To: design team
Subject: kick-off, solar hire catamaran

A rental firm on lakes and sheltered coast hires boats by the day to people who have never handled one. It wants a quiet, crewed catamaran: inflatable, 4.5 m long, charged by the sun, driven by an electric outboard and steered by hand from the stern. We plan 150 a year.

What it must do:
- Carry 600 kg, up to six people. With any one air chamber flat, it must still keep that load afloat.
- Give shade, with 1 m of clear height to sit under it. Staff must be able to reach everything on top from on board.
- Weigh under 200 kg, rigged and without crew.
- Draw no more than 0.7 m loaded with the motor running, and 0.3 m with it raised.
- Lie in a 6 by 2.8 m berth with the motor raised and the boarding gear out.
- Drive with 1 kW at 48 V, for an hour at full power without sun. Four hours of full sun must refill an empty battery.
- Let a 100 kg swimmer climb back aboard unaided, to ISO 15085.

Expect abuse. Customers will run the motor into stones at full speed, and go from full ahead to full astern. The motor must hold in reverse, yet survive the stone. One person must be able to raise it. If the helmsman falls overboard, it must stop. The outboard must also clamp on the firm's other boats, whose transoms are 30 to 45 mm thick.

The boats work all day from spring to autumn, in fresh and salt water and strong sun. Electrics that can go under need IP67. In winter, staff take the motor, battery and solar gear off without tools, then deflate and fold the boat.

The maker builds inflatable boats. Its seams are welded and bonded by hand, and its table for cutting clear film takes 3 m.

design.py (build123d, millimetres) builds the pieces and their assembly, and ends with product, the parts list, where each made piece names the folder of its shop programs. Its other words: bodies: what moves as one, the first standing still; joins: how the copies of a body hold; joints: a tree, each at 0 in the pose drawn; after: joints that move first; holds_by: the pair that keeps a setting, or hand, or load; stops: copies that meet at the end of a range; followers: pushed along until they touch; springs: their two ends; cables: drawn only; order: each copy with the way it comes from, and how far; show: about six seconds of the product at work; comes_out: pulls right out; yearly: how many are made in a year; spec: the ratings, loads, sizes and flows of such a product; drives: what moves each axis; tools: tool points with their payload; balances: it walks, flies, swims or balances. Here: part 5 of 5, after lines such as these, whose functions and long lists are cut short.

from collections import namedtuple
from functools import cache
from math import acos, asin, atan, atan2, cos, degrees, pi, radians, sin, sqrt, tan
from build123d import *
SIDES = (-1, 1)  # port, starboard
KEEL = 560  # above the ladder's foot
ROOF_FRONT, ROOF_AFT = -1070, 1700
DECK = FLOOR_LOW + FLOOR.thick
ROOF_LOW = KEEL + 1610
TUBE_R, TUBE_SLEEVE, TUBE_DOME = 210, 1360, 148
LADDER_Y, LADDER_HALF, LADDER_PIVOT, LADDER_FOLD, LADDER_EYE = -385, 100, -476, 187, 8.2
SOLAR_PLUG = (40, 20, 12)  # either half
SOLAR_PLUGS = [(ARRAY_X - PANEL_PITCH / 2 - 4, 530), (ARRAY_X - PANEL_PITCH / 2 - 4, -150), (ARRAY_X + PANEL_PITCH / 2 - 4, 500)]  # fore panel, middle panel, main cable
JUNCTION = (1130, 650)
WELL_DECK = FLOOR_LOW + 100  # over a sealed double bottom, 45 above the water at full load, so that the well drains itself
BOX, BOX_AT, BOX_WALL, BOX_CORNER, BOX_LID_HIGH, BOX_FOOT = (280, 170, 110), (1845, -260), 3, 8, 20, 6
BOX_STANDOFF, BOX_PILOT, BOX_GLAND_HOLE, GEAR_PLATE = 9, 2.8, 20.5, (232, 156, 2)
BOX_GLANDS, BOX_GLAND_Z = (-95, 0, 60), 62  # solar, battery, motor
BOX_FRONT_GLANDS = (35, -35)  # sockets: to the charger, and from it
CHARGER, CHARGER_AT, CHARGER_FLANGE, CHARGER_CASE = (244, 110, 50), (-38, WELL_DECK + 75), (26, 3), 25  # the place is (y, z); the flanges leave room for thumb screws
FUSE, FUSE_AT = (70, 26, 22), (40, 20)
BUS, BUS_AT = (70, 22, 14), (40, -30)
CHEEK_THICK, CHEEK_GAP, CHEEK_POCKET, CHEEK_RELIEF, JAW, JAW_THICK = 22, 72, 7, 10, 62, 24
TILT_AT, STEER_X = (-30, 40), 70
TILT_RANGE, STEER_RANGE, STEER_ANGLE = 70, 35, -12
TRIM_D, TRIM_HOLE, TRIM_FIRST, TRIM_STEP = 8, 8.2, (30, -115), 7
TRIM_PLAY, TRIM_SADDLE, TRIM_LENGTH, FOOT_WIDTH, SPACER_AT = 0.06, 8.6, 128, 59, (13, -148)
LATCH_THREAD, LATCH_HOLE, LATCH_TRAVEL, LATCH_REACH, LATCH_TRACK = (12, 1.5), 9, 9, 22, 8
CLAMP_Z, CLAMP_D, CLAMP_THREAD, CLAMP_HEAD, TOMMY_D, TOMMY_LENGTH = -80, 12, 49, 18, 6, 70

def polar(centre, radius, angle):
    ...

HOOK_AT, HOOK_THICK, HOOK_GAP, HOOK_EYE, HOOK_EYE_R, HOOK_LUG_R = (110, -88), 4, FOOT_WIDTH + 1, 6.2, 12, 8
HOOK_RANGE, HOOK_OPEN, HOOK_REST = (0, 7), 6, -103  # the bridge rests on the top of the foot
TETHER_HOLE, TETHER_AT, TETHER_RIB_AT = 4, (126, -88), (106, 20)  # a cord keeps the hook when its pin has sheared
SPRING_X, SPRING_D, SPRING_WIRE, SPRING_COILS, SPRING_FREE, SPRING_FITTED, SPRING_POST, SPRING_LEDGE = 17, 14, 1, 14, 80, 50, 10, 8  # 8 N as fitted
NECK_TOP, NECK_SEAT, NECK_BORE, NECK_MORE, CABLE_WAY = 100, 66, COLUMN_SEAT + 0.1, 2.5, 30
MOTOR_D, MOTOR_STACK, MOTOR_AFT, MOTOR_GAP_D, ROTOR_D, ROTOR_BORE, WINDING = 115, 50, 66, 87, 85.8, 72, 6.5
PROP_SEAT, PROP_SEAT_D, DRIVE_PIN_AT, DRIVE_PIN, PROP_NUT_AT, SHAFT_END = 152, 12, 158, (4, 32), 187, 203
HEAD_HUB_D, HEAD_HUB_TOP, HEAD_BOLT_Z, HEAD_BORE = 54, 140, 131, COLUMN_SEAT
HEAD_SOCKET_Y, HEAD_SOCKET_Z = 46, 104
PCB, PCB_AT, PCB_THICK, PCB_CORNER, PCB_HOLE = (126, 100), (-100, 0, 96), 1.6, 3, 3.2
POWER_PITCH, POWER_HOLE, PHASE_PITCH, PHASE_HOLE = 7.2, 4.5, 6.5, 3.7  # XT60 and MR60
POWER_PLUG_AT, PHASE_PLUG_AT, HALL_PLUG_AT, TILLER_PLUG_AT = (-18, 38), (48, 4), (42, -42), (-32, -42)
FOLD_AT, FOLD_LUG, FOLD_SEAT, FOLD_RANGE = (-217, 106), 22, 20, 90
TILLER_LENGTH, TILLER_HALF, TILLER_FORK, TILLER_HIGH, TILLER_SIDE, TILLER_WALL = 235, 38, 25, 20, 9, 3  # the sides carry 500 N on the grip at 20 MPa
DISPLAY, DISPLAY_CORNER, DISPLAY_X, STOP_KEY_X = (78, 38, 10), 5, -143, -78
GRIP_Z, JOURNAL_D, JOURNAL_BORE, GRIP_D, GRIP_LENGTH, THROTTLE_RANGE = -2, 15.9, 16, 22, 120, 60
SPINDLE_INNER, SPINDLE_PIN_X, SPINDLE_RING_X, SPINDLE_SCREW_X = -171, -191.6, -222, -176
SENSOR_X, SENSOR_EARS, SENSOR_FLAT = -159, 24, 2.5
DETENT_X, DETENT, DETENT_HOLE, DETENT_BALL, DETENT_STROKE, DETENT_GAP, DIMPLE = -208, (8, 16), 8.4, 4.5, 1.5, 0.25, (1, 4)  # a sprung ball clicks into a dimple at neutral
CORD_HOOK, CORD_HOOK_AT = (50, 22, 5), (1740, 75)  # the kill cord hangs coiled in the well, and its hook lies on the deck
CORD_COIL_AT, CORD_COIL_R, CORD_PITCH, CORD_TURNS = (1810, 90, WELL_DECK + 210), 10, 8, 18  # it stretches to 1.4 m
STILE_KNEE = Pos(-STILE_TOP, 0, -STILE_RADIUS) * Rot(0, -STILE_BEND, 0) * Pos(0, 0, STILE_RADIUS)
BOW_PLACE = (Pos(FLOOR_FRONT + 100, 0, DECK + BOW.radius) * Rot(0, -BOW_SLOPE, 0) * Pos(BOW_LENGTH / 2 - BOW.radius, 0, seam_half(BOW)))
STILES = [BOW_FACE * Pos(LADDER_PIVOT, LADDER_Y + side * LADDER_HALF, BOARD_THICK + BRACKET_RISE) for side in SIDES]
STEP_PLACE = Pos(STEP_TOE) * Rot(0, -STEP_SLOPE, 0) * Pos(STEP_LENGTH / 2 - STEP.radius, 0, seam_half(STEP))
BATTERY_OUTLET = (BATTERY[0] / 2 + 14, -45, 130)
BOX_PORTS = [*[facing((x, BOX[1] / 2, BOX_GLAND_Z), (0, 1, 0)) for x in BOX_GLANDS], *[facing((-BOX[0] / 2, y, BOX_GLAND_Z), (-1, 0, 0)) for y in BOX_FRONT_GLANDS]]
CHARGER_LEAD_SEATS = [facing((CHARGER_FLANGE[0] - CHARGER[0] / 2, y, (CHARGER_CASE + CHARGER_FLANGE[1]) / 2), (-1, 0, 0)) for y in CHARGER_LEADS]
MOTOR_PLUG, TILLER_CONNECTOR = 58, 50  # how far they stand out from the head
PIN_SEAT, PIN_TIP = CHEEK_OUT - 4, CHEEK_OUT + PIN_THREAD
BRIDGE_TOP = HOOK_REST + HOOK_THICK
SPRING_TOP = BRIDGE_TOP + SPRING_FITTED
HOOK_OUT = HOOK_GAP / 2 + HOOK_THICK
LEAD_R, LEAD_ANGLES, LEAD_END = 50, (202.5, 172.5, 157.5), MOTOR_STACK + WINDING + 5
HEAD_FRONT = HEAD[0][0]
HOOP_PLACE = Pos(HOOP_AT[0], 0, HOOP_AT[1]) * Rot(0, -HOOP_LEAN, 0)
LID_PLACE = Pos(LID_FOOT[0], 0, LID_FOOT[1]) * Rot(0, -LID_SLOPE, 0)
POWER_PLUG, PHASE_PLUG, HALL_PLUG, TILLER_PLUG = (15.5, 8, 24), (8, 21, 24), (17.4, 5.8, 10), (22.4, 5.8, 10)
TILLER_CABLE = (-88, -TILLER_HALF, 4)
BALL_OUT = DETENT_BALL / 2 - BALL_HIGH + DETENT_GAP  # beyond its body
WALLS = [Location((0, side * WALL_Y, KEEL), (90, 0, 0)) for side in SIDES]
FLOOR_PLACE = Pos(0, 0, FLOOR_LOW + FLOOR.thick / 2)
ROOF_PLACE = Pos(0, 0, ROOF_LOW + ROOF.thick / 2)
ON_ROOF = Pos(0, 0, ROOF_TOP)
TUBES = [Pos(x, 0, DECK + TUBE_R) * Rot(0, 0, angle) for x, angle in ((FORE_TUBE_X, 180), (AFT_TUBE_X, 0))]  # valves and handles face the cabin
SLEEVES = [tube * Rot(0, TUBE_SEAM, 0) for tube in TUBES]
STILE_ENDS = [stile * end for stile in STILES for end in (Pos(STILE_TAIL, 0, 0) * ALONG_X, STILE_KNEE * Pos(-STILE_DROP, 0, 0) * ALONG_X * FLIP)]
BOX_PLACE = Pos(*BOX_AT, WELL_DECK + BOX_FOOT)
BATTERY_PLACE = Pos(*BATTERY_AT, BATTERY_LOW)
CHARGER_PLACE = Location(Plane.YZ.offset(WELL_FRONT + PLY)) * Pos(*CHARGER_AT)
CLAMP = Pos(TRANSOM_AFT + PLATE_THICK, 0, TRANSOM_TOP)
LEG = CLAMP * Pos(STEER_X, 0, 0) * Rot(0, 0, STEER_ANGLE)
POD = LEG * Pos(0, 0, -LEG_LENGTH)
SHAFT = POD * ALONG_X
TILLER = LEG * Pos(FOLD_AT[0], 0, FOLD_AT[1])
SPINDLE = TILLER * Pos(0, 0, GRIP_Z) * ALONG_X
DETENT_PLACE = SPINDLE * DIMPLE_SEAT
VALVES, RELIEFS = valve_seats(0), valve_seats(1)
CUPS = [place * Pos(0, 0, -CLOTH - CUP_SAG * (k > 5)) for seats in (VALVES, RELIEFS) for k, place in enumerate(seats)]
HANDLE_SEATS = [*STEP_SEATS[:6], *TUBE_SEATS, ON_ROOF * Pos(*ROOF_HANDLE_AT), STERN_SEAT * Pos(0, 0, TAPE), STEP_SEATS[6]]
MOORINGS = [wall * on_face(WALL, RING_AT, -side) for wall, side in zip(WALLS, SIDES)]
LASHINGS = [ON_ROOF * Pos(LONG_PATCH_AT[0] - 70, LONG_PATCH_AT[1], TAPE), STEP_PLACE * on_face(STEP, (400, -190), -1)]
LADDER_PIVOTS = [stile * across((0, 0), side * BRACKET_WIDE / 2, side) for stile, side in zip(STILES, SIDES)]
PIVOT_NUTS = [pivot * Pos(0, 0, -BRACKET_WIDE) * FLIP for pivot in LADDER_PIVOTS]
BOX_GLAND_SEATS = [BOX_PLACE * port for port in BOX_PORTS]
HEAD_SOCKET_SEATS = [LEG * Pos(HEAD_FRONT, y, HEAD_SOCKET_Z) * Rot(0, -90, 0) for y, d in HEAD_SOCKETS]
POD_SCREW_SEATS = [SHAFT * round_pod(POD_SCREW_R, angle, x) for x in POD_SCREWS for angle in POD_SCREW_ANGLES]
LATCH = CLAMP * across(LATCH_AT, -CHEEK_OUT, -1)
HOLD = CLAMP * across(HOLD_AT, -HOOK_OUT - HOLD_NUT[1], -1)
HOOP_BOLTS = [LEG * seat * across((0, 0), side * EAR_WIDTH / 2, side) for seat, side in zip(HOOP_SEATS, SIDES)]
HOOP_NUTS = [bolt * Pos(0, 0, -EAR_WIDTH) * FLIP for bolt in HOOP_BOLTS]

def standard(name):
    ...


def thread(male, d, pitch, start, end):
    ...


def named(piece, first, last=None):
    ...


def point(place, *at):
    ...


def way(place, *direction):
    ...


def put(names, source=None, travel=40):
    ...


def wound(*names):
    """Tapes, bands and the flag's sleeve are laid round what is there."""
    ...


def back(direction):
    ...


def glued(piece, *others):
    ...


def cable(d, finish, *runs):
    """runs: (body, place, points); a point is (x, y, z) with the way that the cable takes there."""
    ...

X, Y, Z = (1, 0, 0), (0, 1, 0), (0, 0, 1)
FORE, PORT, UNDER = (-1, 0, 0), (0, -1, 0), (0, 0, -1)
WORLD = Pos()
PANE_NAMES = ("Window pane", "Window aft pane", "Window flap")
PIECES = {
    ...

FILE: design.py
    **{name: standard(size) for name, size in {
        "Ladder bolt": "ISO7380 M6x14", "Ladder pivot": "ISO4762 M8x45", "Chock screw": "WOOD 4x40", "Shear clip": "DIN6799 4", "Well screw": "WOOD 4x40", "Washer M4": "ISO7089 M4", "Washer M5": "ISO7089 M5",
        "Washer M8": "ISO7089 M8", "Washer M10": "ISO7089 M10", "Transom bolt": "ISO4017 M8x55", "Locknut M8": "ISO7040 M8", "Locknut M10": "ISO7040 M10",
        "Pod plug": "ISO7380 M8x10", "Handle bolt": "ISO4762 M5x35", "Handle nut": "ISO7040 M5", "Detent nut": "ISO4035 M8",
        "Strap screw": "TAPPING 4.8x16", "Box screw": "TAPPING 4.8x19", "Box lid screw": "ISO7045 M4x25", "Gear screw": "TAPPING 3.5x9.5",
        "Anode screw": "ISO7045 M5x16", "Anode nut": "ISO4032 M5", "Pad screw": "ISO7045 M4x8", "Tommy bar": "ISO2338 6x70", "Neck pin": "ISO2338 6x40", "Pod screw": "ISO10642 M4x12", "Drive pin": "ISO2338 4x32",
        "Head bolt": "ISO4762 M6x65", "Head nut": "ISO7040 M6", "Board screw": "ISO7045 M3x6", "Cover screw": "TAPPING 4.2x45",
        "Lid screw": "ISO7045 M3x10", "Lid nut": "ISO10511 M3", "Small screw": "TAPPING 2.9x9.5", "Tiller bolt": "ISO4762 M8x55", "Throttle pin": "ISO2338 6x20", "Set screw": "ISO4026 M3x5"}.items()},
}
PIECES["Cross pin"]["threads"] = [thread(True, 10, 1.5, side * PIN_SEAT, side * PIN_TIP) for side in SIDES]
PIECES["Clamp screw"]["threads"] = [thread(True, 12, 1.75, 0, CLAMP_THREAD - 3)]
PIECES["Clamp cheek"]["threads"] = [thread(False, 12, 1.75, (-JAW, CLAMP_Z, 0), (-JAW - JAW_THICK, CLAMP_Z, 0))]

# Seams and patches are bonded with two-part polyurethane adhesive, wood and metal with epoxy. Threads without a locknut take thread locker, save those turned by hand.
# The drop threads are woven into both skins and come with the cloth
# Each socket on the board is soldered and its plug pulls out; the two are drawn as one
# The buckle is captive on its strap. The solar cable lies in cloth loops along roof and wall
HANDLE_PATCHES = [*named("Handle patch", 1, 6), *named("Tube patch", 1, 8), "Roof patch-1", "Stern patch-1", "Handle patch-7"]
JOINS = [[f"Handle-{k}", patch, "sew"] for k, patch in enumerate(HANDLE_PATCHES, 1)]
for k in (1, 2):
    skins, rims, bands = [f"Wall outer skin-{k}", f"Wall inner skin-{k}"], [f"Wall left rim-{k}", f"Wall right rim-{k}"], [f"Window left band-{k}", f"Window right band-{k}"]
    panes = [f"{name}-{k}" for name in PANE_NAMES]
    for face, rim, band in zip(skins if k == 1 else skins[::-1], rims, bands):
        JOINS += glued(face, rim, band) + [[face, f"Wall threads-{k}", "sew"]]
    JOINS += (glued(f"Wall tape-{k}", *rims, f"Wear strip-{k}") + glued(f"Wall inner tape-{k}", *rims) + glued(f"Window tape-{k}", *bands) + glued(f"Window inner tape-{k}", *bands)
              + glued(skins[0], *panes, f"D-ring-{k}") + glued(f"Window border-{k}", *panes)
              + [[f"Window zip-{k}", pane, "sew"] for pane in panes] + [[tie, f"Window border-{k}", "sew"] for tie in named("Flap tie", 2 * k - 1, 2 * k)]
              + glued(skins[1], "Floor tape-1", f"Roof sling-{k}", "Bow tape-1", f"Floor strip-{k}", f"Under strip-{k}", f"Roof strip-{k}", f"Bow strip-{k}")
              + glued(f"Floor strip-{k}", "Floor upper skin-1") + glued(f"Under strip-{k}", "Floor lower skin-1")
              + glued(f"Roof sling-{k}", "Roof lower skin-1", "Roof tape-1", f"Roof strip-{k}") + glued(f"Bow strip-{k}", "Bow upper skin-1")
              + glued(f"Tube sleeve-{k}", *named("Tube cap", 2 * k - 1, 2 * k), *named("Tube band", 2 * k - 1, 2 * k), *named("Tube patch", 4 * k - 3, 4 * k), f"Tube outer tape-{k}", f"Tube inner tape-{k}")
              + glued(f"Well cheek-{k}", "Floor tape-1", "Well flange-1", "Well flange-2", "Transom doubler-1", "Transom-1", "Well front-1", "Well sole-1", "Well deck-1")
              + [[f"Ladder stile-{k}", tread, "weld"] for tread in [*named("Ladder tread", 1, 4), "Ladder standoff-1"]]  # TIG
              + [[f"Tommy bar-{k}", f"Clamp screw-{k}", "press"], [f"Tilt bush-{k}", "Swivel bracket-1", "press"],
                 [f"Steering bush-{k}", "Swivel bracket-1", "press"], [f"Shaft seal-{k}", "Pod tail-1", "press"]])
for slab in ("Floor", "Roof", "Bow", "Step"):
    for k, face in enumerate((f"{slab} upper skin-1", f"{slab} lower skin-1"), 1):
        JOINS += glued(f"{slab} rim-{k}", face, f"{slab} tape-1", f"{slab} inner tape-1") + [[face, f"{slab} threads-1", "sew"]]
JOINS += [
    *glued("Floor upper skin-1", *named("Tube band", 1, 4), "Well flange-1"), *glued("Well flange-2", "Floor lower skin-1", "Well sole-1"),
    *glued("Stern patch-1", "Floor tape-1", *named("Floor rim", 1, 2)), *[[f"Cap disc-{k}", f"Tube cap-{k}", "glue"] for k in range(1, 5)],
    *glued("Bow upper skin-1", "Deck pad-1", "Ladder board-1"), *[[tee, "Ladder board-1", "press"] for tee in named("Ladder nut", 1, 4)],
    *glued("Chafe patch-1", "Floor tape-1", *named("Floor rim", 1, 2)), *glued("Ladder shoe-1", "Shoe pad-1"), *[[tee, "Ladder shoe-1", "press"] for tee in named("Ladder nut", 5, 6)],
    *glued("Left hanger-1", "Roof lower skin-1", "Wall right rim-1"), *glued("Right hanger-1", "Roof lower skin-1", "Wall left rim-2"),
    *glued("Step upper skin-1", *named("Handle patch", 1, 7), "Step strap-1"), *glued("Step strap-1", "Patch-1"), *glued("Step rim-1", "Step patch-1"),
    *glued("Step hinge-1", "Ladder board-1", "Step lower skin-1"), *glued("Step lower skin-1", "Lashing ring-2"),
    *glued("Roof upper skin-1", "Roof patch-1", "Long patch-1", *named("Patch", 1, 2), *named("Panel tab", 1, 12), *named("Panel strip", 1, 9), "Flag socket-1"), *glued("Long patch-1", "Lashing ring-1"),
    *[[f"Panel strip-{k + 1}", f"Solar panel-{k // 3 + 1}", "glue"] for k in range(9)], *glued("Solar panel-3", "Junction block-1"),
    *[[f"Solar cells-{k}", f"Solar panel-{k}", "glue"] for k in (1, 2, 3)],
    *[[f"Tab stud-{k}", f"Panel tab-{k}", "crimp"] for k in range(1, 13)], *[[half, "Roof upper skin-1", "rests"] for half in named("Solar plug", 1, 3)],
    *glued("Flag staff-1", "Flag-1", "Flag knob-1"),
    *glued("Well sole-1", "Transom doubler-1", "Transom-1", "Well front-1"), *glued("Transom-1", "Transom doubler-1", *named("Drain", 1, 2)),
    *glued("Well deck-1", "Transom doubler-1", "Well front-1", *named("Battery chock", 1, 2)), ["Cord hook-1", "Well deck-1", "rests"],
    *[[insert, "Well front-1", "press"] for insert in named("Charger insert", 1, 4)],
    *[["Hook bridge-1", claw, "weld"] for claw in ("Reverse hook-1", "Release lever-1")], ["Lever nut-1", "Release lever-1", "weld"],
    *[[clip, "Shear pin-1", "snap"] for clip in named("Shear clip", 1, 2)],
    *glued("Column-1", "Pod body-1", "Leg fairing-1", "Leg collar-1"), ["Neck pin-1", "Pod body-1", "press"], *glued("Stator stack-1", "Pod body-1"), *glued("Rotor-1", "Rotor hub-1"),
    ["Front bearing inner-1", "Shaft-1", "press"], ["Aft bearing inner-1", "Shaft-1", "press"],
    ["Hub circlip-1", "Shaft-1", "snap"], ["Bearing circlip-1", "Shaft-1", "snap"], ["Bore circlip-1", "Pod tail-1", "snap"],
    *[[f"{name} plug-1", "Controller board-1", "solder"] for name in ("Power", "Phase", "Hall", "Tiller")],
    *glued("Head cover-1", "Head lid-1"),  # bedded in polyurethane sealant, screws included
    *glued("Head base-1", "Thermal pad-1"),  # it sticks by its own tack
    *glued("Tiller arm-1", "Display-1", "Stop switch-1", "Key seat-1", "Detent nut-1", *named("Friction washer", 1, 2)), ["Stop key-1", "Key seat-1", "magnet"],
    *[[f"Tube plug-{k + 1}", f"Ladder stile-{k // 2 + 1}", "press"] for k in range(4)], ["Throttle pin-1", "Throttle spindle-1", "press"], ["Grip-1", "Throttle spindle-1", "press"],
]

BODIES = {
    "hull": [],
    "ladder": [*named("Ladder stile", 1, 2), *named("Ladder tread", 1, 4), "Ladder standoff-1", *named("Tube plug", 1, 4),
               "Ladder shoe-1", "Shoe pad-1", *named("Ladder bolt", 5, 6), *named("Ladder nut", 5, 6)],
    "trim pin": ["Trim pin-1"],
    "latch": ["Tilt latch pin-1"],
    "swivel": ["Swivel bracket-1", *named("Tilt bush", 1, 2), *named("Steering bush", 1, 2), "Friction screw-1", "Shear pin-1", *named("Shear clip", 1, 2), "Hook spring-1"],
    "hook": ["Reverse hook-1", "Release lever-1", "Hook bridge-1", "Lever nut-1", "Lever latch body-1"],
    "hold": ["Lever latch pin-1"],
    "leg": [*[f"{name}-1" for name in (
        "Column", "Leg fairing", "Leg collar", "Pod body", "Anode screw", "Anode nut", "Neck pin", "Pod nose", "Pod tail", "Stator stack", "Stator windings", "Stator leads", "Bore circlip",
        "Front bearing outer", "Aft bearing outer", "Head base", "Head bolt", "Head nut", "Thermal pad", "Controller board", "Power plug", "Phase plug", "Hall plug",
        "Tiller plug", "Head gasket", "Head cover", "Head lid", "Motor socket", "Motor plug", "Tiller socket", "Tiller connector", "Pod plug", "Plug washer", "Tilt handle")],
        *named("Anode", 1, 2), *named("Pod O-ring", 1, 2), *named("Pod screw", 1, 8), *named("Shaft seal", 1, 2), *named("Handle bolt", 1, 2), *named("Handle nut", 1, 2),
        "Head O-ring-1", *named("Board screw", 1, 4), *named("Cover screw", 1, 4), *named("Lid screw", 1, 4), *named("Lid nut", 1, 4)],
    "propeller": [*[f"{name}-1" for name in ("Rotor", "Rotor hub", "Shaft", "Key", "Hub circlip", "Bearing circlip", "Front bearing inner", "Aft bearing inner", "Drive pin", "Propeller")],
                  "Washer M10-7", "Locknut M10-7"],
    "tiller": [*[f"{name}-1" for name in ("Tiller arm", "Tiller plate", "Tiller bolt", "Disc springs", "Display", "Stop switch", "Key seat", "Stop key", "Throttle sensor", "Gland nut M12")],
               "Gland M12-1", "Detent body-1", "Detent nut-1", "Locknut M8-5", *named("Washer M8", 9, 10), *named("Friction washer", 1, 2), *named("Small screw", 1, 6)],
    "grip": [f"{name}-1" for name in ("Throttle sensor shaft", "Throttle spindle", "Throttle O-ring", "Throttle pin", "Set screw", "Grip")],
    "detent": ["Detent ball-1"],
}


def valve_steps(k):
    out = way(VALVES[k - 1])
    return [put([f"Valve cup-{k}", f"Valve cup-{k + len(VALVES)}"], back(out)), put([f"Valve-{k}", f"Relief valve-{k}"], out)]


def chamber(name, place, rims, tapes, threads, plain, valved, valve, side, more=()):
    """rims: the upper, then the lower; side: where the skin with the valve lies."""
    up = way(place)
    out = up if side > 0 else back(up)
    return [{"group": f"{name} skin", "steps": [put(valved), *valve_steps(valve)]},
            {"group": name, "steps": [put(rims[1]), put(rims[0], up), wound(*tapes), put(plain, back(out)), *more, put(threads, out, 400), put(f"@{name} skin", out, 60)]}]


def slab_chamber(slab, place, valve, side):
    faces = [f"{slab} lower skin-1", f"{slab} upper skin-1"][::side]
    return chamber(slab.lower(), place, named(f"{slab} rim", 1, 2), [f"{slab} inner tape-1", f"{slab} tape-1"], f"{slab} threads-1", *faces, valve, side)


def wall_chamber(k, side):
    inward = (0, -side, 0)
    bands = [f"Window left band-{k}", f"Window right band-{k}"][::-side]
    steps = chamber(f"wall {k}", WALLS[k - 1], [f"Wall left rim-{k}", f"Wall right rim-{k}"], [f"Wall inner tape-{k}", f"Wall tape-{k}"], f"Wall threads-{k}", f"Wall outer skin-{k}", f"Wall inner skin-{k}",
                    k, side, [put(bands[0], inward, 400), put(bands[1], inward, 200), wound(f"Window inner tape-{k}", f"Window tape-{k}")])
    window = {"group": f"window {k}", "steps": [put(f"Window border-{k}"), *[put(f"{name}-{k}", inward) for name in PANE_NAMES],
                                                put(f"Window zip-{k}", back(inward)), put(named("Flap tie", 2 * k - 1, 2 * k), back(inward))]}
    steps[1]["steps"] += [put(f"@window {k}", back(inward)), put(f"Wear strip-{k}", UNDER), put(f"D-ring-{k}", back(inward))]
    return [window, *steps]


def handles(first, last):
    return [put(f"@handle {k}", way(HANDLE_SEATS[k - 1])) for k in range(first, last + 1)]


def each(names, places, travel=40, inward=False):
    return [put(name, back(way(place)) if inward else way(place), travel) for name, place in zip(names, places)]


BOW_UP, STEP_UP = way(BOW_PLACE), way(STEP_PLACE)
AFT, AHEAD, ASIDE, LID_UP = way(LEG, *X), way(LEG, *FORE), way(LEG, *Y), way(LEG * LID_PLACE)
LADDER_DOWN = way(STILES[0] * STILE_KNEE, *FORE)
ORDER = [
    *wall_chamber(1, -1), *wall_chamber(2, 1),
    *slab_chamber("Floor", FLOOR_PLACE, 3, 1), *slab_chamber("Roof", ROOF_PLACE, 4, -1), *slab_chamber("Bow", BOW_PLACE, 5, 1), *slab_chamber("Step", STEP_PLACE, 6, -1),
    *[{"group": f"handle {k}", "steps": [put(patch), put(f"Handle-{k}", way(seat))]} for k, (patch, seat) in enumerate(zip(HANDLE_PATCHES, HANDLE_SEATS), 1)],
    *[{"group": f"tube {k}", "steps": [
        put(f"Tube sleeve-{k}"), put(f"Tube inner tape-{k}", Y, TUBE_SLEEVE), put(f"Tube outer tape-{k}", back(way(SLEEVES[k - 1]))),
        *[{"put": [f"Valve cup-{n}"], "path": [[-60 * v for v in way(CUPS[n - 1])], [250 * v for v in way(tube, *PORT)]]} for n in (k + 6, k + 6 + len(VALVES))],
        put(f"Valve-{k + 6}", way(VALVES[k + 5])), put(f"Relief valve-{k + 6}", way(RELIEFS[k + 5])),
        *[put(f"{name}-{2 * k - (side < 0)}", way(tube, 0, side, 0)) for name in ("Tube cap", "Cap disc") for side in SIDES], *handles(4 * k + 3, 4 * k + 6)]} for k, tube in enumerate(TUBES, 1)],
    {"group": "well", "steps": [
        put("Well sole-1"), put(["Well front-1", "Transom-1"], Z), put("Transom doubler-1", Z, 400), put(named("Well screw", 21, 26), UNDER, 50), put("Well deck-1", Z, 300),
        put("Well cheek-1", PORT), put(named("Well screw", 1, 10), PORT, 50), put("Well cheek-2", Y), put(named("Well screw", 11, 20), Y, 50),
        put(named("Drain", 1, 2), X, 50), put("Clamp plate-1", X), put("Clamp plate-2", Z, 200), put(named("Washer M8", 1, 4), X), put(named("Transom bolt", 1, 4), X, 70),
        put(named("Washer M8", 5, 8), FORE), put(named("Locknut M8", 1, 4), FORE), put(named("Battery chock", 1, 2), Z, 300), put(named("Chock screw", 1, 4), Z, 300),
        put(named("Footman loop", 1, 2), Z, 300), put(named("Strap screw", 1, 4), Z, 300), put(named("Charger insert", 1, 4), X),
        put("Charge controller-1", Z, 300), put(named("Charger screw", 1, 4), X)]},
    {"group": "ladder shoe", "steps": [put("Ladder shoe-1"), put(named("Ladder nut", 5, 6), X), put("Shoe pad-1", X)]},
    {"group": "ladder frame", "steps": [put("Ladder stile-1"), put(named("Ladder tread", 1, 4), LADDER_DOWN, 1000), put("Ladder stile-2", back(LADDER_DOWN), 1000), put("Ladder standoff-1", X, 60),
                                        *each(named("Tube plug", 1, 4), STILE_ENDS, 20), put("@ladder shoe", X), put(named("Ladder bolt", 5, 6), FORE)]},
    {"group": "ladder board", "steps": [put("Ladder board-1"), put(named("Ladder nut", 1, 4), back(BOW_UP)), put(named("Ladder bracket", 1, 2), BOW_UP), put(named("Ladder bolt", 1, 4), BOW_UP, 60)]},
    {"group": "box lid", "steps": [put("Box lid-1"), put(named("Isolator switch", 1, 2), Z, 60), put(named("Isolator nut", 1, 2), UNDER, 60)]},
    {"group": "gear plate", "steps": [put("Gear plate-1"), put(["Main fuse-1", "Negative bus-1"], Z), put(named("Gear screw", 1, 4), Z, 60)]},
    {"group": "power box", "steps": [
        put("Power box-1"), put("@gear plate", Z, 120), put(named("Gear screw", 5, 8), Z, 120), *each([*named("Gland M20", 1, 3), "Input socket-1", "Output socket-1"], BOX_PORTS),
        *[{"put": [f"Gland nut M20-{k}"], "path": [[-10 * v for v in way(port)], [0, 0, 100]]} for k, port in enumerate(BOX_PORTS, 1)]]},
    {"group": "shaft", "steps": [put("Shaft-1"), put(["Aft bearing inner-1", "Aft bearing outer-1"], AFT, 100), put("Bearing circlip-1", AFT, 90)]},
    {"group": "rotor", "steps": [put("Rotor hub-1"), put("Rotor-1", AHEAD, 60)]},
    {"group": "pod tail", "steps": [
        put("Pod tail-1"), put("Shaft seal-1", AHEAD, 90), put("Shaft seal-2", AHEAD, 90), put("@shaft", AHEAD, 150), put("Bore circlip-1", AHEAD, 220), put("Key-1", UNDER),
        put("@rotor", AHEAD, 170), put("Hub circlip-1", AHEAD, 140), put(["Front bearing inner-1", "Front bearing outer-1"], AHEAD), put("Pod O-ring-2", AHEAD, 180)]},
    {"group": "pod nose", "steps": [put("Pod nose-1"), put("Pod O-ring-1", AFT), put("Plug washer-1", AHEAD), put("Pod plug-1", AHEAD)]},
    {"group": "stator", "steps": [put(["Stator stack-1", "Stator windings-1", "Stator leads-1"])]},
    {"group": "hook", "steps": [put("Hook bridge-1"), put("Reverse hook-1", Y), put("Release lever-1", PORT), put("Lever nut-1", PORT)]},
    {"group": "swivel", "steps": [put("Swivel bracket-1"), put("Steering bush-1", Z), put("Steering bush-2", UNDER), put("Tilt bush-1", PORT), put("Tilt bush-2", Y),
                                  put("Hook spring-1", UNDER, 70), {"put": ["@hook"], "path": [[-15, 0, 0], [0, 0, -230]]}, put("Shear pin-1", PORT, 80), put(named("Shear clip", 1, 2), FORE, 10)]},
    {"group": "head base", "steps": [put("Head base-1"), put("Thermal pad-1", Z), put(["Motor socket-1", "Tiller socket-1"], AHEAD, 15)]},
    {"group": "board", "steps": [put("Controller board-1"), put([f"{name} plug-1" for name in ("Power", "Phase", "Hall", "Tiller")], Z)]},
    {"group": "cover", "steps": [put("Head cover-1"), put("Head lid-1", LID_UP), put(named("Lid screw", 1, 4), LID_UP), put(named("Lid nut", 1, 4), back(LID_UP), 8)]},
    {"group": "spindle", "steps": [put("Throttle spindle-1"), put("Throttle O-ring-1", AFT, 60), put("Grip-1", AHEAD, 130)]},
    {"group": "tiller", "steps": [
        put("Tiller arm-1"), put("Display-1", Z), put("Stop switch-1", UNDER), put("Gland M12-1", back(ASIDE)), {"put": ["Gland nut M12-1"], "path": [[6 * v for v in ASIDE], [0, 0, -50]]},
        put(["Throttle sensor-1", "Throttle sensor shaft-1"], UNDER), put(named("Small screw", 5, 6), UNDER), put("@spindle", AHEAD, 80), put(["Throttle pin-1", "Set screw-1"], UNDER),
        put("Detent nut-1", UNDER), put(["Detent body-1", "Detent ball-1"], back(ASIDE)), put("Tiller plate-1", UNDER), put(named("Small screw", 1, 4), UNDER), put("Key seat-1", Z), put("Stop key-1", Z),
        *[{"put": [f"Friction washer-{k}"], "path": [[-4 * side * v for v in ASIDE], [40 * v for v in AFT]]} for k, side in enumerate(SIDES, 1)]]},
    *[{"group": f"cheek {k}", "steps": [
        put(f"Clamp cheek-{k}"), put(f"Clamp screw-{k}", FORE, 50), put(f"Tommy bar-{k}", Y, 80), {"put": [f"Clamp pad-{k}"], "path": [[12, 0, 0], [0, 0, -120]]},
        {"put": [f"Washer M4-{k}"], "path": [[12, 0, 0], [0, 0, -120]]}, {"put": [f"Pad screw-{k}"], "path": [[16, 0, 0], [0, 0, -120]]}]} for k in (1, 2)],
    {"group": "outboard", "steps": [
        put("Pod body-1"), put("Column-1", Z), put("Neck pin-1", ASIDE, 60), put("Leg fairing-1", Z, 820), put("Leg collar-1", Z, 320),
        put("@stator", AFT, 110), put("@pod nose", AHEAD, 60), *each(named("Pod screw", 1, 4), POD_SCREW_SEATS, 20), put("@pod tail", AFT, 200), *each(named("Pod screw", 5, 8), POD_SCREW_SEATS[4:], 20),
        put("Anode-1", back(ASIDE)), put("Anode-2", ASIDE), put("Anode screw-1", ASIDE), put("Anode nut-1", back(ASIDE)),
        put("Drive pin-1", Z), put("Propeller-1", AFT, 60), put("Washer M10-7", AFT), put("Locknut M10-7", AFT),
        put("@swivel", Z, 300), put("Friction screw-1", X), put("Head O-ring-1", Z, 70), put("@head base", Z, 70), put("Head bolt-1", ASIDE, 80), put("Head nut-1", back(ASIDE), 20),
        put("@board", Z, 50), put(named("Board screw", 1, 4), Z), put("Head gasket-1", Z), put("@cover", Z, 50), put(named("Cover screw", 1, 4), UNDER, 50),
        put("Tilt handle-1", way(LEG * HOOP_PLACE), 60), *each(named("Handle bolt", 1, 2), HOOP_BOLTS, 45), *each(named("Handle nut", 1, 2), HOOP_NUTS, 15),
        put("@tiller", AHEAD, 70), put("Washer M8-10", ASIDE), put("Tiller bolt-1", ASIDE, 70),
        put("Washer M8-9", back(ASIDE)), put("Disc springs-1", back(ASIDE)), put("Locknut M8-5", back(ASIDE)), put("Tiller connector-1", AHEAD, 15),
        put("Cross pin-1", Y, 120), put("@cheek 1", PORT, 50), put(named("Cross pin", 2, 3), Y, 120), put("@cheek 2", Y, 50),
        put([f"Washer M10-{k}" for k in (1, 3, 5)], PORT), put([f"Locknut M10-{k}" for k in (1, 3, 5)], PORT),
        put([f"Washer M10-{k}" for k in (2, 4, 6)], Y), put([f"Locknut M10-{k}" for k in (2, 4, 6)], Y),
        put("Trim pin-1", Y, 140), *[put([f"{name} latch body-1", f"{name} latch pin-1"], PORT) for name in ("Tilt", "Lever")]]},
    put("@floor"), put("@well", X, 700), put("Well flange-1", Z, 200), put("Well flange-2", UNDER), *handles(16, 16), put("Chafe patch-1", FORE),
    put("@tube 1", Z), put("@tube 2", Z), wound(*named("Tube band", 1, 4)), put("@bow", BOW_UP), put("@wall 1", PORT), put("@wall 2", Y),
    put(named("Under strip", 1, 2), UNDER, 300), put(named("Floor strip", 1, 2), X, 3700), put(named("Bow strip", 1, 2), BOW_UP, 600),
    {"group": "slung roof", "steps": [put("@roof"), put(named("Roof sling", 1, 2), UNDER, 150)]},
    put("@slung roof", Z, 400), put(named("Roof strip", 1, 2), X, 2900), wound("Left hanger-1", "Right hanger-1"), put("Deck pad-1", BOW_UP), put("@ladder board", BOW_UP, 300),
    put(["Long patch-1", *named("Patch", 1, 2), "Flag socket-1", *named("Panel strip", 1, 9)], Z), *handles(15, 15), put([*named("Solar panel", 1, 3), *named("Solar cells", 1, 3)], Z),
    {"put": named("Panel tab", 1, 12), "in_place": "threaded"}, put(named("Tab stud", 1, 12), Z), put([*named("Solar plug", 1, 3), *named("Solar socket", 1, 3)], Z),
    put(["Lashing ring-1", "Junction block-1", "Flag staff-1"], Z, 60), put("Flag screw-1", PORT), put("Flag knob-1", Z), wound("Flag-1"),
    {"group": "roof step", "steps": [put("@step"), *handles(1, 6), *handles(17, 17), put("Step patch-1", Z), put("Lashing ring-2", back(STEP_UP))]},
    put("Step hinge-1", BOW_UP), put("@roof step", STEP_UP, 200), put("Step strap-1", Z), put("@ladder frame", way(BOW_PLACE, *FORE), 100),

    put(named("Ladder washer", 1, 4), BOW_UP), *each(named("Ladder pivot", 1, 2), LADDER_PIVOTS, 55), *each(named("Locknut M8", 6, 7), PIVOT_NUTS, 20),
    put("@power box", Z, 400), put(named("Washer M5", 1, 4), Z, 400), put(named("Box screw", 1, 4), Z, 400), put("@box lid", Z, 300), put(named("Box lid screw", 1, 4), Z, 300),
    put("Battery-1", Z, 300), put("Buckle-1", Z), {"put": ["Battery strap-1"], "in_place": "threaded"}, put("Cord hook-1", Z, 300),
    put("Output plug-1", FORE), put("Input plug-1", FORE),
    {"put": ["@outboard"], "path": [[0, 0, 110], [800, 0, 0]]}, put("Motor plug-1", AHEAD, 15),
]

# Supply rails and what hangs on them:
#   solar, 29 V 17.6 A, 34 V open: three panels in parallel, fused junction block, 2 x 6 mm2 cable, solar isolator, step-up charge controller.
#       The block stays on the aft panel; the other two panels and the cable to the well unplug in the gaps between the panels.
#       The charge controller unplugs at the box: three poles in, four out, so that neither plug fits the other's socket.
#       Each core of the output takes two poles of 20 A, because the fuse before them passes 40 A.
#   48 V 25 A: battery and charge controller, 40 A fuse, main isolator, 2 x 6 mm2 cable, locking plug at the head, XT60 plug on the controller board.
#   motor: three half bridges of 100 V 100 A MOSFETs, MR60 plug, three 4 mm2 phase leads down the column.
#   12 V 0.5 A, from a converter on the board: gate drivers.
#   5 V 0.2 A, from a regulator on the board: microcontroller, current amplifier, Hall sensors and thermistor (six-core lead down the column),
#       display, buttons and throttle sensor (eight-core lead to the tiller, with an M12 plug at the head).
#   stop: a gate driver runs only while the key's reed switch and its own enable line from the microcontroller are both high. So each phase can float,
#       and without the key, in a reset or on a fault all three bridges are off.
#       The microcontroller reads the reed switch too. Each time the key goes back or the power comes on, it keeps its enable lines low until the throttle sensor reads neutral.
# The leads to the switches in the box's lid lie in loops, long enough to lay the lid beside the box.
FUSE_STUDS, BUS_STUDS = [BOX_WALL + BOX_STANDOFF + GEAR_PLATE[2] + size[2] + 8 for size in (FUSE, BUS)]
FRONT_INSIDE = 9 - BOX[0] / 2
SWITCH_STUDS = BOX[2] + BOX_LID_HIGH - 48
PHASES = [(-8, -5), (8, 5), (8, -5)]
PLUG_TOP = PCB_AT[2] + PCB_THICK


def slack(y, z):
    """A loop that lies in the front of the box."""
    return [((-80, y - 18, z), FORE), ((-105, y, z), Y), ((-80, y + 18, z), X)]


def at_plug(k, end):
    """Where a lead meets the port or the starboard end of a solar plug."""
    return (SOLAR_PLUGS[k][0], SOLAR_PLUGS[k][1] + end * SOLAR_PLUG[0], SOLAR_PLUG[2] / 2), Y


CORD_COIL = [((*polar((0, 0), CORD_COIL_R, 90 * k), -CORD_PITCH * k / 4), (*polar((0, 0), 2 * pi * CORD_COIL_R, 90 * k + 90), -CORD_PITCH)) for k in range(4 * CORD_TURNS + 3)]


CABLES = [
    *[cable(3.5, finish, ("leg", POD, [((MOTOR_AFT - LEAD_END, y, z), FORE), ((-9, y, z + 14), Z), ((x / 2 - 6, 22 * side, 0), Z), ((x / 4 - 4, 2 * lane, 42), Z), ((x, lane, NECK_SEAT - 4), Z), ((x, lane, NECK_TOP + 20), Z)]),
            ("leg", LEG, [((x, lane, HEAD_HUB_TOP), Z), ((-24, lane + 2 * k, 168 + 4 * k), FORE), ((PCB_AT[0] + PHASE_PLUG_AT[0], PHASE_PLUG_AT[1] + PHASE_PITCH * (k - 1), PLUG_TOP + PHASE_PLUG[2]), UNDER)]))
      for k, (finish, (z, y), (x, lane), side) in enumerate(zip(("blue rubber", "yellow rubber", "green rubber"), [polar((0, 0), LEAD_R, a) for a in LEAD_ANGLES], PHASES, (-1, 1, 1)))],
    cable(3, "grey rubber", ("leg", POD, [((MOTOR_AFT - LEAD_END, 0, LEAD_R - 4), FORE), ((-7, 5, NECK_SEAT - 6), Z), ((-8, 5, NECK_TOP + 20), Z)]),
          ("leg", LEG, [((-8, 5, HEAD_HUB_TOP), Z), ((-30, -18, 160), (-1, -1.5, 0)), ((PCB_AT[0] + HALL_PLUG_AT[0], HALL_PLUG_AT[1], PLUG_TOP + HALL_PLUG[2]), UNDER)])),
    cable(5, "grey rubber", ("leg", LEG, [((PCB_AT[0] + TILLER_PLUG_AT[0], TILLER_PLUG_AT[1], PLUG_TOP + TILLER_PLUG[2]), Z), ((-150, -43, 127), FORE), ((HEAD_FRONT + 12, -HEAD_SOCKET_Y, HEAD_SOCKET_Z), FORE)])),
    cable(5, "black rubber", ("leg", HEAD_SOCKET_SEATS[1], [((0, 0, TILLER_CONNECTOR), Z)]),
          ("tiller", TILLER, [((-50, -95, -8), PORT), ((-72, -122, 0), FORE), ((TILLER_CABLE[0], -TILLER_HALF - 22, 4), Y), ((TILLER_CABLE[0], -TILLER_HALF + 10, 4), Y), ((-108, 0, 4), FORE)])),
    cable(2, "grey rubber", ("tiller", TILLER, [((-108, 0, 4), FORE), ((-118, 0, 10), Z)])),
    cable(2, "grey rubber", ("tiller", TILLER, [((-108, 0, 3), FORE), ((SENSOR_X + 9, 0, GRIP_Z), FORE)])),
    *[cable(1.2, "grey rubber", ("tiller", TILLER, [((-108, 2, 4 + side), Y), ((-92, 14, 2 + side), X), ((STOP_KEY_X - 5 * side, 3, 11), Z)])) for side in SIDES],
    cable(12, "black rubber", ("hull", BOX_PLACE, [((BOX_GLANDS[2], 72, BOX_GLAND_Z), Y), ((BOX_GLANDS[2], 120, BOX_GLAND_Z), Y), ((-30, 290, 110), (-1, 0.6, 0.5)), ((-150, 370, 260), Z)]),
          ("leg", TILLER, [((-135, 62, -28), (1, 0, 0.6))]), ("leg", HEAD_SOCKET_SEATS[0], [((0, 0, MOTOR_PLUG), UNDER)])),
    *[cable(4.5, finish, ("leg", LEG, [((HEAD_FRONT + 9, HEAD_SOCKET_Y + 2.5 * side, HEAD_SOCKET_Z), X), ((-160, HEAD_SOCKET_Y - 6 + 2.5 * side, 124), (1, -0.2, 1.6)),
                                       ((-136, 38 + 2.5 * side, 142), X), ((PCB_AT[0] + POWER_PLUG_AT[0] + side * POWER_PITCH / 2, POWER_PLUG_AT[1], PLUG_TOP + POWER_PLUG[2]), UNDER)]))
      for finish, side in zip(("black rubber", "red rubber"), SIDES)],
    cable(12, "black rubber", ("hull", BATTERY_PLACE, [(BATTERY_OUTLET, X), ((225, -100, 110), PORT), ((165, -225, 50), (-1, -1, -0.2))]),
          ("hull", BOX_PLACE, [((BOX_GLANDS[1], 120, BOX_GLAND_Z), PORT), ((BOX_GLANDS[1], 72, BOX_GLAND_Z), PORT)])),
    cable(9, "#2f3a4a rubber", ("hull", ON_ROOF, [at_plug(2, 1), ((724, 640, 5), Y), ((738, 700, 7), (0.25, 1, 0)), ((860, 826, 2), X), ((1480, 826, 2), X), ((1680, 826, -70), (1, 0, -0.8))]),
          ("hull", WORLD, [((1830, 833, ROOF_LOW - 250), UNDER), ((1830, 833, DECK + 220), UNDER), ((1870, 690, DECK + 7), (0.4, -1, 0)), ((1965, 385, DECK + 7), PORT), ((1985, 290, DECK - 70), (0, -1, -1.2)),
                           ((1975, 130, WELL_DECK + 6), (-0.4, -1, 0)), ((1790, 10, WELL_DECK + 20), (-1, -0.8, 0.3))]),
          ("hull", BOX_PLACE, [((BOX_GLANDS[0], 120, BOX_GLAND_Z), PORT), ((BOX_GLANDS[0], 72, BOX_GLAND_Z), PORT)])),
    cable(7, "white rubber", ("hull", ON_ROOF, [((JUNCTION[0] - 62.5, JUNCTION[1] + 2, 10), FORE), ((1000, 648, 9), FORE), ((830, 646, 9), FORE), ((765, 580, 9), PORT),
                                                ((765, 440, 9), PORT), ((742, 410, 9), FORE), at_plug(2, -1)])),  # from the junction block
    cable(5, "black rubber", ("hull", ON_ROOF, [((JUNCTION[0] + 50, JUNCTION[1] + 24, 14), Y), ((1130, 738, 8), FORE), ((1020, 690, 7), (-1, -0.9, 0)), ((985, 660, 7.5), (-1, -1, 0))])),  # aft panel
    cable(5, "black rubber", ("hull", ON_ROOF, [((SOLAR_PLUGS[0][0] - 22, 420, 7.5), (1, 2, 0)), at_plug(0, -1)])),  # fore panel
    cable(5, "black rubber", ("hull", ON_ROOF, [((SOLAR_PLUGS[1][0] + 30, -260, 7.5), (-1, 2, 0)), at_plug(1, -1)])),  # middle panel
    *[cable(5, "white rubber", ("hull", ON_ROOF, [at_plug(k, 1), *beside, ((SOLAR_PLUGS[0][0] + 18, y - 36, 9), (0.3, 1, 0)), ((-40, y, 9), X), ((1000, y, 9), X), ((JUNCTION[0] - 62.5, y - 10, 10), X)]))
      for k, y, beside in ((0, 677, [((SOLAR_PLUGS[0][0], 610, 5), Y)]), (1, 671, [((SOLAR_PLUGS[0][0] + 15, y, 3), Y) for y in (0, 570)]))],
    *[cable(9, "black rubber", ("hull", CHARGER_PLACE * lead, [((0, 0, CHARGER_FLANGE[0]), Z)]), ("hull", gland_seat, [((0, 0, MOTOR_PLUG), UNDER)]))
      for lead, gland_seat in zip(CHARGER_LEAD_SEATS, BOX_GLAND_SEATS[3:])],  # the charger's input and output, two cores each
    *[cable(d, finish, ("hull", BOX_PLACE, points)) for d, finish, points in (
        (5, "red rubber", [((2.5, 72, 62), PORT), ((26, 20, FUSE_STUDS), UNDER)]),  # battery to fuse
        (5, "black rubber", [((-2.5, 72, 62), PORT), ((4, 0, 62), (0.3, -1, 0)), ((26, -30, BUS_STUDS), UNDER)]),  # battery to bus
        (5, "red rubber", [((54, 20, FUSE_STUDS), Z), ((22, 24, 74), FORE), *slack(45, 90), ((32, 48, 68), X), ((57, 40, SWITCH_STUDS), Z)]),  # fuse to main switch
        (5, "red rubber", [((83, 40, SWITCH_STUDS), UNDER), ((50, 6, 70), FORE), *slack(36, 108), ((25, 54, 82), (1, 0, -0.5)), ((62.5, 72, 62), Y)]),  # main switch to motor
        (5, "black rubber", [((54, -30, BUS_STUDS), Z), ((66, 10, 58), Y), ((57.5, 72, 62), Y)]),  # bus to motor
        (5, "red rubber", [((-92.5, 72, 62), PORT), ((-112, 0, 76), PORT), ((-80, -50, 88), X), ((32, -45, 68), X), ((57, -40, SWITCH_STUDS), Z)]),  # array to solar switch
        (5, "red rubber", [((83, -40, SWITCH_STUDS), UNDER), ((55, -62, 62), FORE), *slack(-42, 108), ((-62, 5, 70), (-0.3, 1, -0.8)),
                           ((FRONT_INSIDE, BOX_FRONT_GLANDS[0] - 2.5, 62), FORE)]),  # solar switch to charger
        (5, "black rubber", [((-97.5, 72, 62), PORT), ((FRONT_INSIDE, BOX_FRONT_GLANDS[0] + 2.5, 62), FORE)]),  # array to charger
        (4, "red rubber", [((FRONT_INSIDE, BOX_FRONT_GLANDS[1] + 2.5, 62), X), ((-10, 8, 58), X), ((32, 14, 66), X), ((54, 20, FUSE_STUDS), UNDER)]),  # charger to fuse
        (4, "black rubber", [((FRONT_INSIDE, BOX_FRONT_GLANDS[1] - 2.5, 62), X), ((0, -30, 54), X), ((26, -30, BUS_STUDS), UNDER)]))],  # charger to bus
    cable(2.5, "#d81e2e rubber", ("tiller", TILLER, [((STOP_KEY_X, 19, 27), (0, 1, 0.3)), ((STOP_KEY_X - 4, TILLER_HALF + 28, 0), UNDER), ((STOP_KEY_X - 10, TILLER_HALF + 18, -60), UNDER)]),
          ("hull", Pos(CORD_COIL_AT), CORD_COIL), ("hull", Pos(*CORD_HOOK_AT, WELL_DECK), [((-3, 0, CORD_HOOK[2]), (-1, 0, -0.3))])),  # kill cord
    cable(2.5, "black rubber", ("hook", CLAMP, [((TETHER_AT[0], HOOK_GAP / 2, TETHER_AT[1]), Y), ((TETHER_AT[0] + 4, HOOK_OUT + 10, TETHER_AT[1] + 20), Z)]),
          ("swivel", CLAMP, [((TETHER_RIB_AT[0] + 8, 22, TETHER_RIB_AT[1] - 14), (-0.4, -0.6, 1)), ((TETHER_RIB_AT[0], 0, TETHER_RIB_AT[1]), PORT)])),  # the hook's tether
    cable(6, "white rubber", ("hull", MOORINGS[1], [((0, 0, 46), FORE)]),  # mooring line
          ("hull", WORLD, [((-2080, 1150, KEEL + 380), (-1, -0.45, -0.6)), ((-2330, 1000, KEEL + 270), (-1, -0.4, -0.25)), ((-2650, 880, KEEL + 200), (-1, -0.4, -0.2))])),
    cable(6, "white rubber", ("hull", LASHINGS[0], [((0, 0, 30), FORE)]), ("hull", ON_ROOF, [((ROOF_FRONT - 12, -665, -20), (-0.4, 0.2, -1))]), ("hull", LASHINGS[1], [((0, 0, 30), FORE)])),  # the step's lashing
]

READY_TO_TILT = {"steer": -STEER_ANGLE, "fold": FOLD_RANGE, "hook": HOOK_OPEN, "hold": LATCH_TRAVEL}
TILTED = {**READY_TO_TILT, "tilt": TILT_RANGE}
product = {
    "name": "Inflatable solar catamaran 4.5 m with electric outboard",
    "yearly": 150,
    "pieces": PIECES,
    "bodies": BODIES,
    "joins": JOINS,
    "joints": [
        {"name": "tilt", "type": "hinge", "on": "hull", "moves": "swivel", "at": point(CLAMP, TILT_AT[0], 0, TILT_AT[1]), "axis": PORT, "range": [0, TILT_RANGE], "after": READY_TO_TILT},
        {"name": "hook", "type": "hinge", "on": "swivel", "moves": "hook", "at": point(CLAMP, HOOK_AT[0], 0, HOOK_AT[1]), "axis": Y, "range": HOOK_RANGE},
        {"name": "hold", "type": "slide", "on": "hook", "moves": "hold", "at": point(HOLD), "axis": Y, "range": [0, LATCH_TRAVEL], "after": {"hook": HOOK_OPEN},
         "holds_by": ["Lever latch pin-1", "Lever latch body-1"]},
        {"name": "steer", "type": "hinge", "on": "swivel", "moves": "leg", "at": point(LEG), "axis": Z, "range": [-STEER_RANGE - STEER_ANGLE, STEER_RANGE - STEER_ANGLE],
         "holds_by": ["Friction screw-1", "Column-1"]},
        {"name": "propeller", "type": "hinge", "on": "leg", "moves": "propeller", "at": point(POD), "axis": AHEAD},
        # The tiller's disc springs press its friction washers with 2 kN: about 5 N m, against 1.2 N m of weight.
        {"name": "fold", "type": "hinge", "on": "leg", "moves": "tiller", "at": point(TILLER), "axis": ASIDE, "range": [0, FOLD_RANGE], "holds_by": ["Friction washer-1", "Head base-1"]},
        {"name": "throttle", "type": "hinge", "on": "tiller", "moves": "grip", "at": point(SPINDLE, 0, 0, SPINDLE_RING_X), "axis": AFT, "range": [-THROTTLE_RANGE, THROTTLE_RANGE],
         "holds_by": ["Throttle O-ring-1", "Tiller arm-1"]},
        {"name": "detent", "type": "slide", "on": "tiller", "moves": "detent", "at": point(DETENT_PLACE), "axis": way(DETENT_PLACE), "range": [BALL_OUT - DETENT_STROKE, BALL_OUT]},
        # The trim pin goes in any of four holes; the three upper settings are reached by the tilt joint
        {"name": "trim", "type": "slide", "on": "hull", "moves": "trim pin", "at": point(CLAMP, TRIM_FIRST[0], 0, TRIM_FIRST[1]), "axis": Y, "range": [0, TRIM_LENGTH - 4], "comes_out": True, "after": TILTED},
        {"name": "latch", "type": "slide", "on": "hull", "moves": "latch", "at": point(LATCH), "axis": Y, "range": [0, LATCH_TRAVEL], "after": TILTED,
         "holds_by": ["Tilt latch pin-1", "Tilt latch body-1"]},
        {"name": "ladder", "type": "hinge", "on": "hull", "moves": "ladder", "at": point(STILES[0], 0, LADDER_HALF, 0), "axis": Y, "range": [0, LADDER_FOLD]},
    ],
    "stops": [
        {"joint": "tilt", "at": 0, "between": ["Swivel bracket-1", "Trim pin-1"]},
        {"joint": "tilt", "at": TILT_RANGE, "between": ["Swivel bracket-1", "Cross pin-2"]},
        {"joint": "steer", "at": STEER_RANGE - STEER_ANGLE, "between": ["Head base-1", "Swivel bracket-1"]},
        {"joint": "steer", "at": -STEER_RANGE - STEER_ANGLE, "between": ["Head base-1", "Swivel bracket-1"]},
        {"joint": "fold", "at": 0, "between": ["Tiller arm-1", "Head base-1"]},
        {"joint": "fold", "at": FOLD_RANGE, "between": ["Tiller arm-1", "Head base-1"]},
        *[{"joint": "throttle", "at": side * THROTTLE_RANGE, "between": ["Throttle pin-1", "Tiller arm-1"]} for side in SIDES],
        {"joint": "latch", "at": LATCH_TRAVEL, "between": ["Tilt latch pin-1", "Tilt latch body-1"]},
        {"joint": "hold", "at": LATCH_TRAVEL, "between": ["Lever latch pin-1", "Lever latch body-1"]},
        *[{"joint": "hook", "at": angle, "between": ["Hook bridge-1", "Swivel bracket-1"]} for angle in HOOK_RANGE],
        {"joint": "ladder", "at": 0, "between": ["Shoe pad-1", "Chafe patch-1"]},
        {"joint": "ladder", "at": LADDER_FOLD, "between": ["Ladder stile-1", "Step upper skin-1"]},
    ],
    "followers": [{"joint": "detent", "between": ["Detent ball-1", "Throttle spindle-1"], "toward": -1}],
    "springs": [{"copy": "Hook spring-1", "from": ["swivel", point(CLAMP, SPRING_X, 0, SPRING_TOP)], "to": ["hook", point(CLAMP, SPRING_X, 0, BRIDGE_TOP)]}],
    "drives": [{"joint": "propeller", "by": ["Stator stack-1", "Rotor-1"], "rated": 8, "peak": 12, "speed": 7200, "brake": False}],
    "tools": [{"on": "Floor upper skin-1", "at": [200, 0, DECK], "payload_kg": 600}],
    "balances": True,  # it floats; ashore it stands on its keels with the leg tilted and the ladder up
    "cables": CABLES,
    "order": ORDER,
    "show": [
        {"move": {"throttle": 55, "propeller": 720, "steer": 44}, "seconds": 1.2, "steady": True},
        {"move": {"propeller": 2160, "steer": -20}, "seconds": 1.4, "steady": True},
        {"move": {"throttle": 0, "propeller": 2700, "steer": -STEER_ANGLE, "fold": FOLD_RANGE}, "seconds": 1},
        {"move": {"hook": HOOK_OPEN}, "seconds": 0.3},
        {"move": {"hold": LATCH_TRAVEL}, "seconds": 0.3},
        {"move": {"tilt": TILT_RANGE}, "seconds": 1.4},
        {"move": {"latch": LATCH_TRAVEL}, "seconds": 0.4},
    ],
    # IP67 holds for pod, head and power box; the tiller drains, and its parts and splices are potted.
    "spec": {"grams": 149000, "volts": 48, "watts": 1000, "ip": 67,
             "loads": [{"on": "Propeller-1", "newtons": 315, "way": AHEAD, "at": point(SHAFT, 0, 0, PROP_NUT_AT)}, {"joint": "propeller", "newton_metres": 12}]},
}
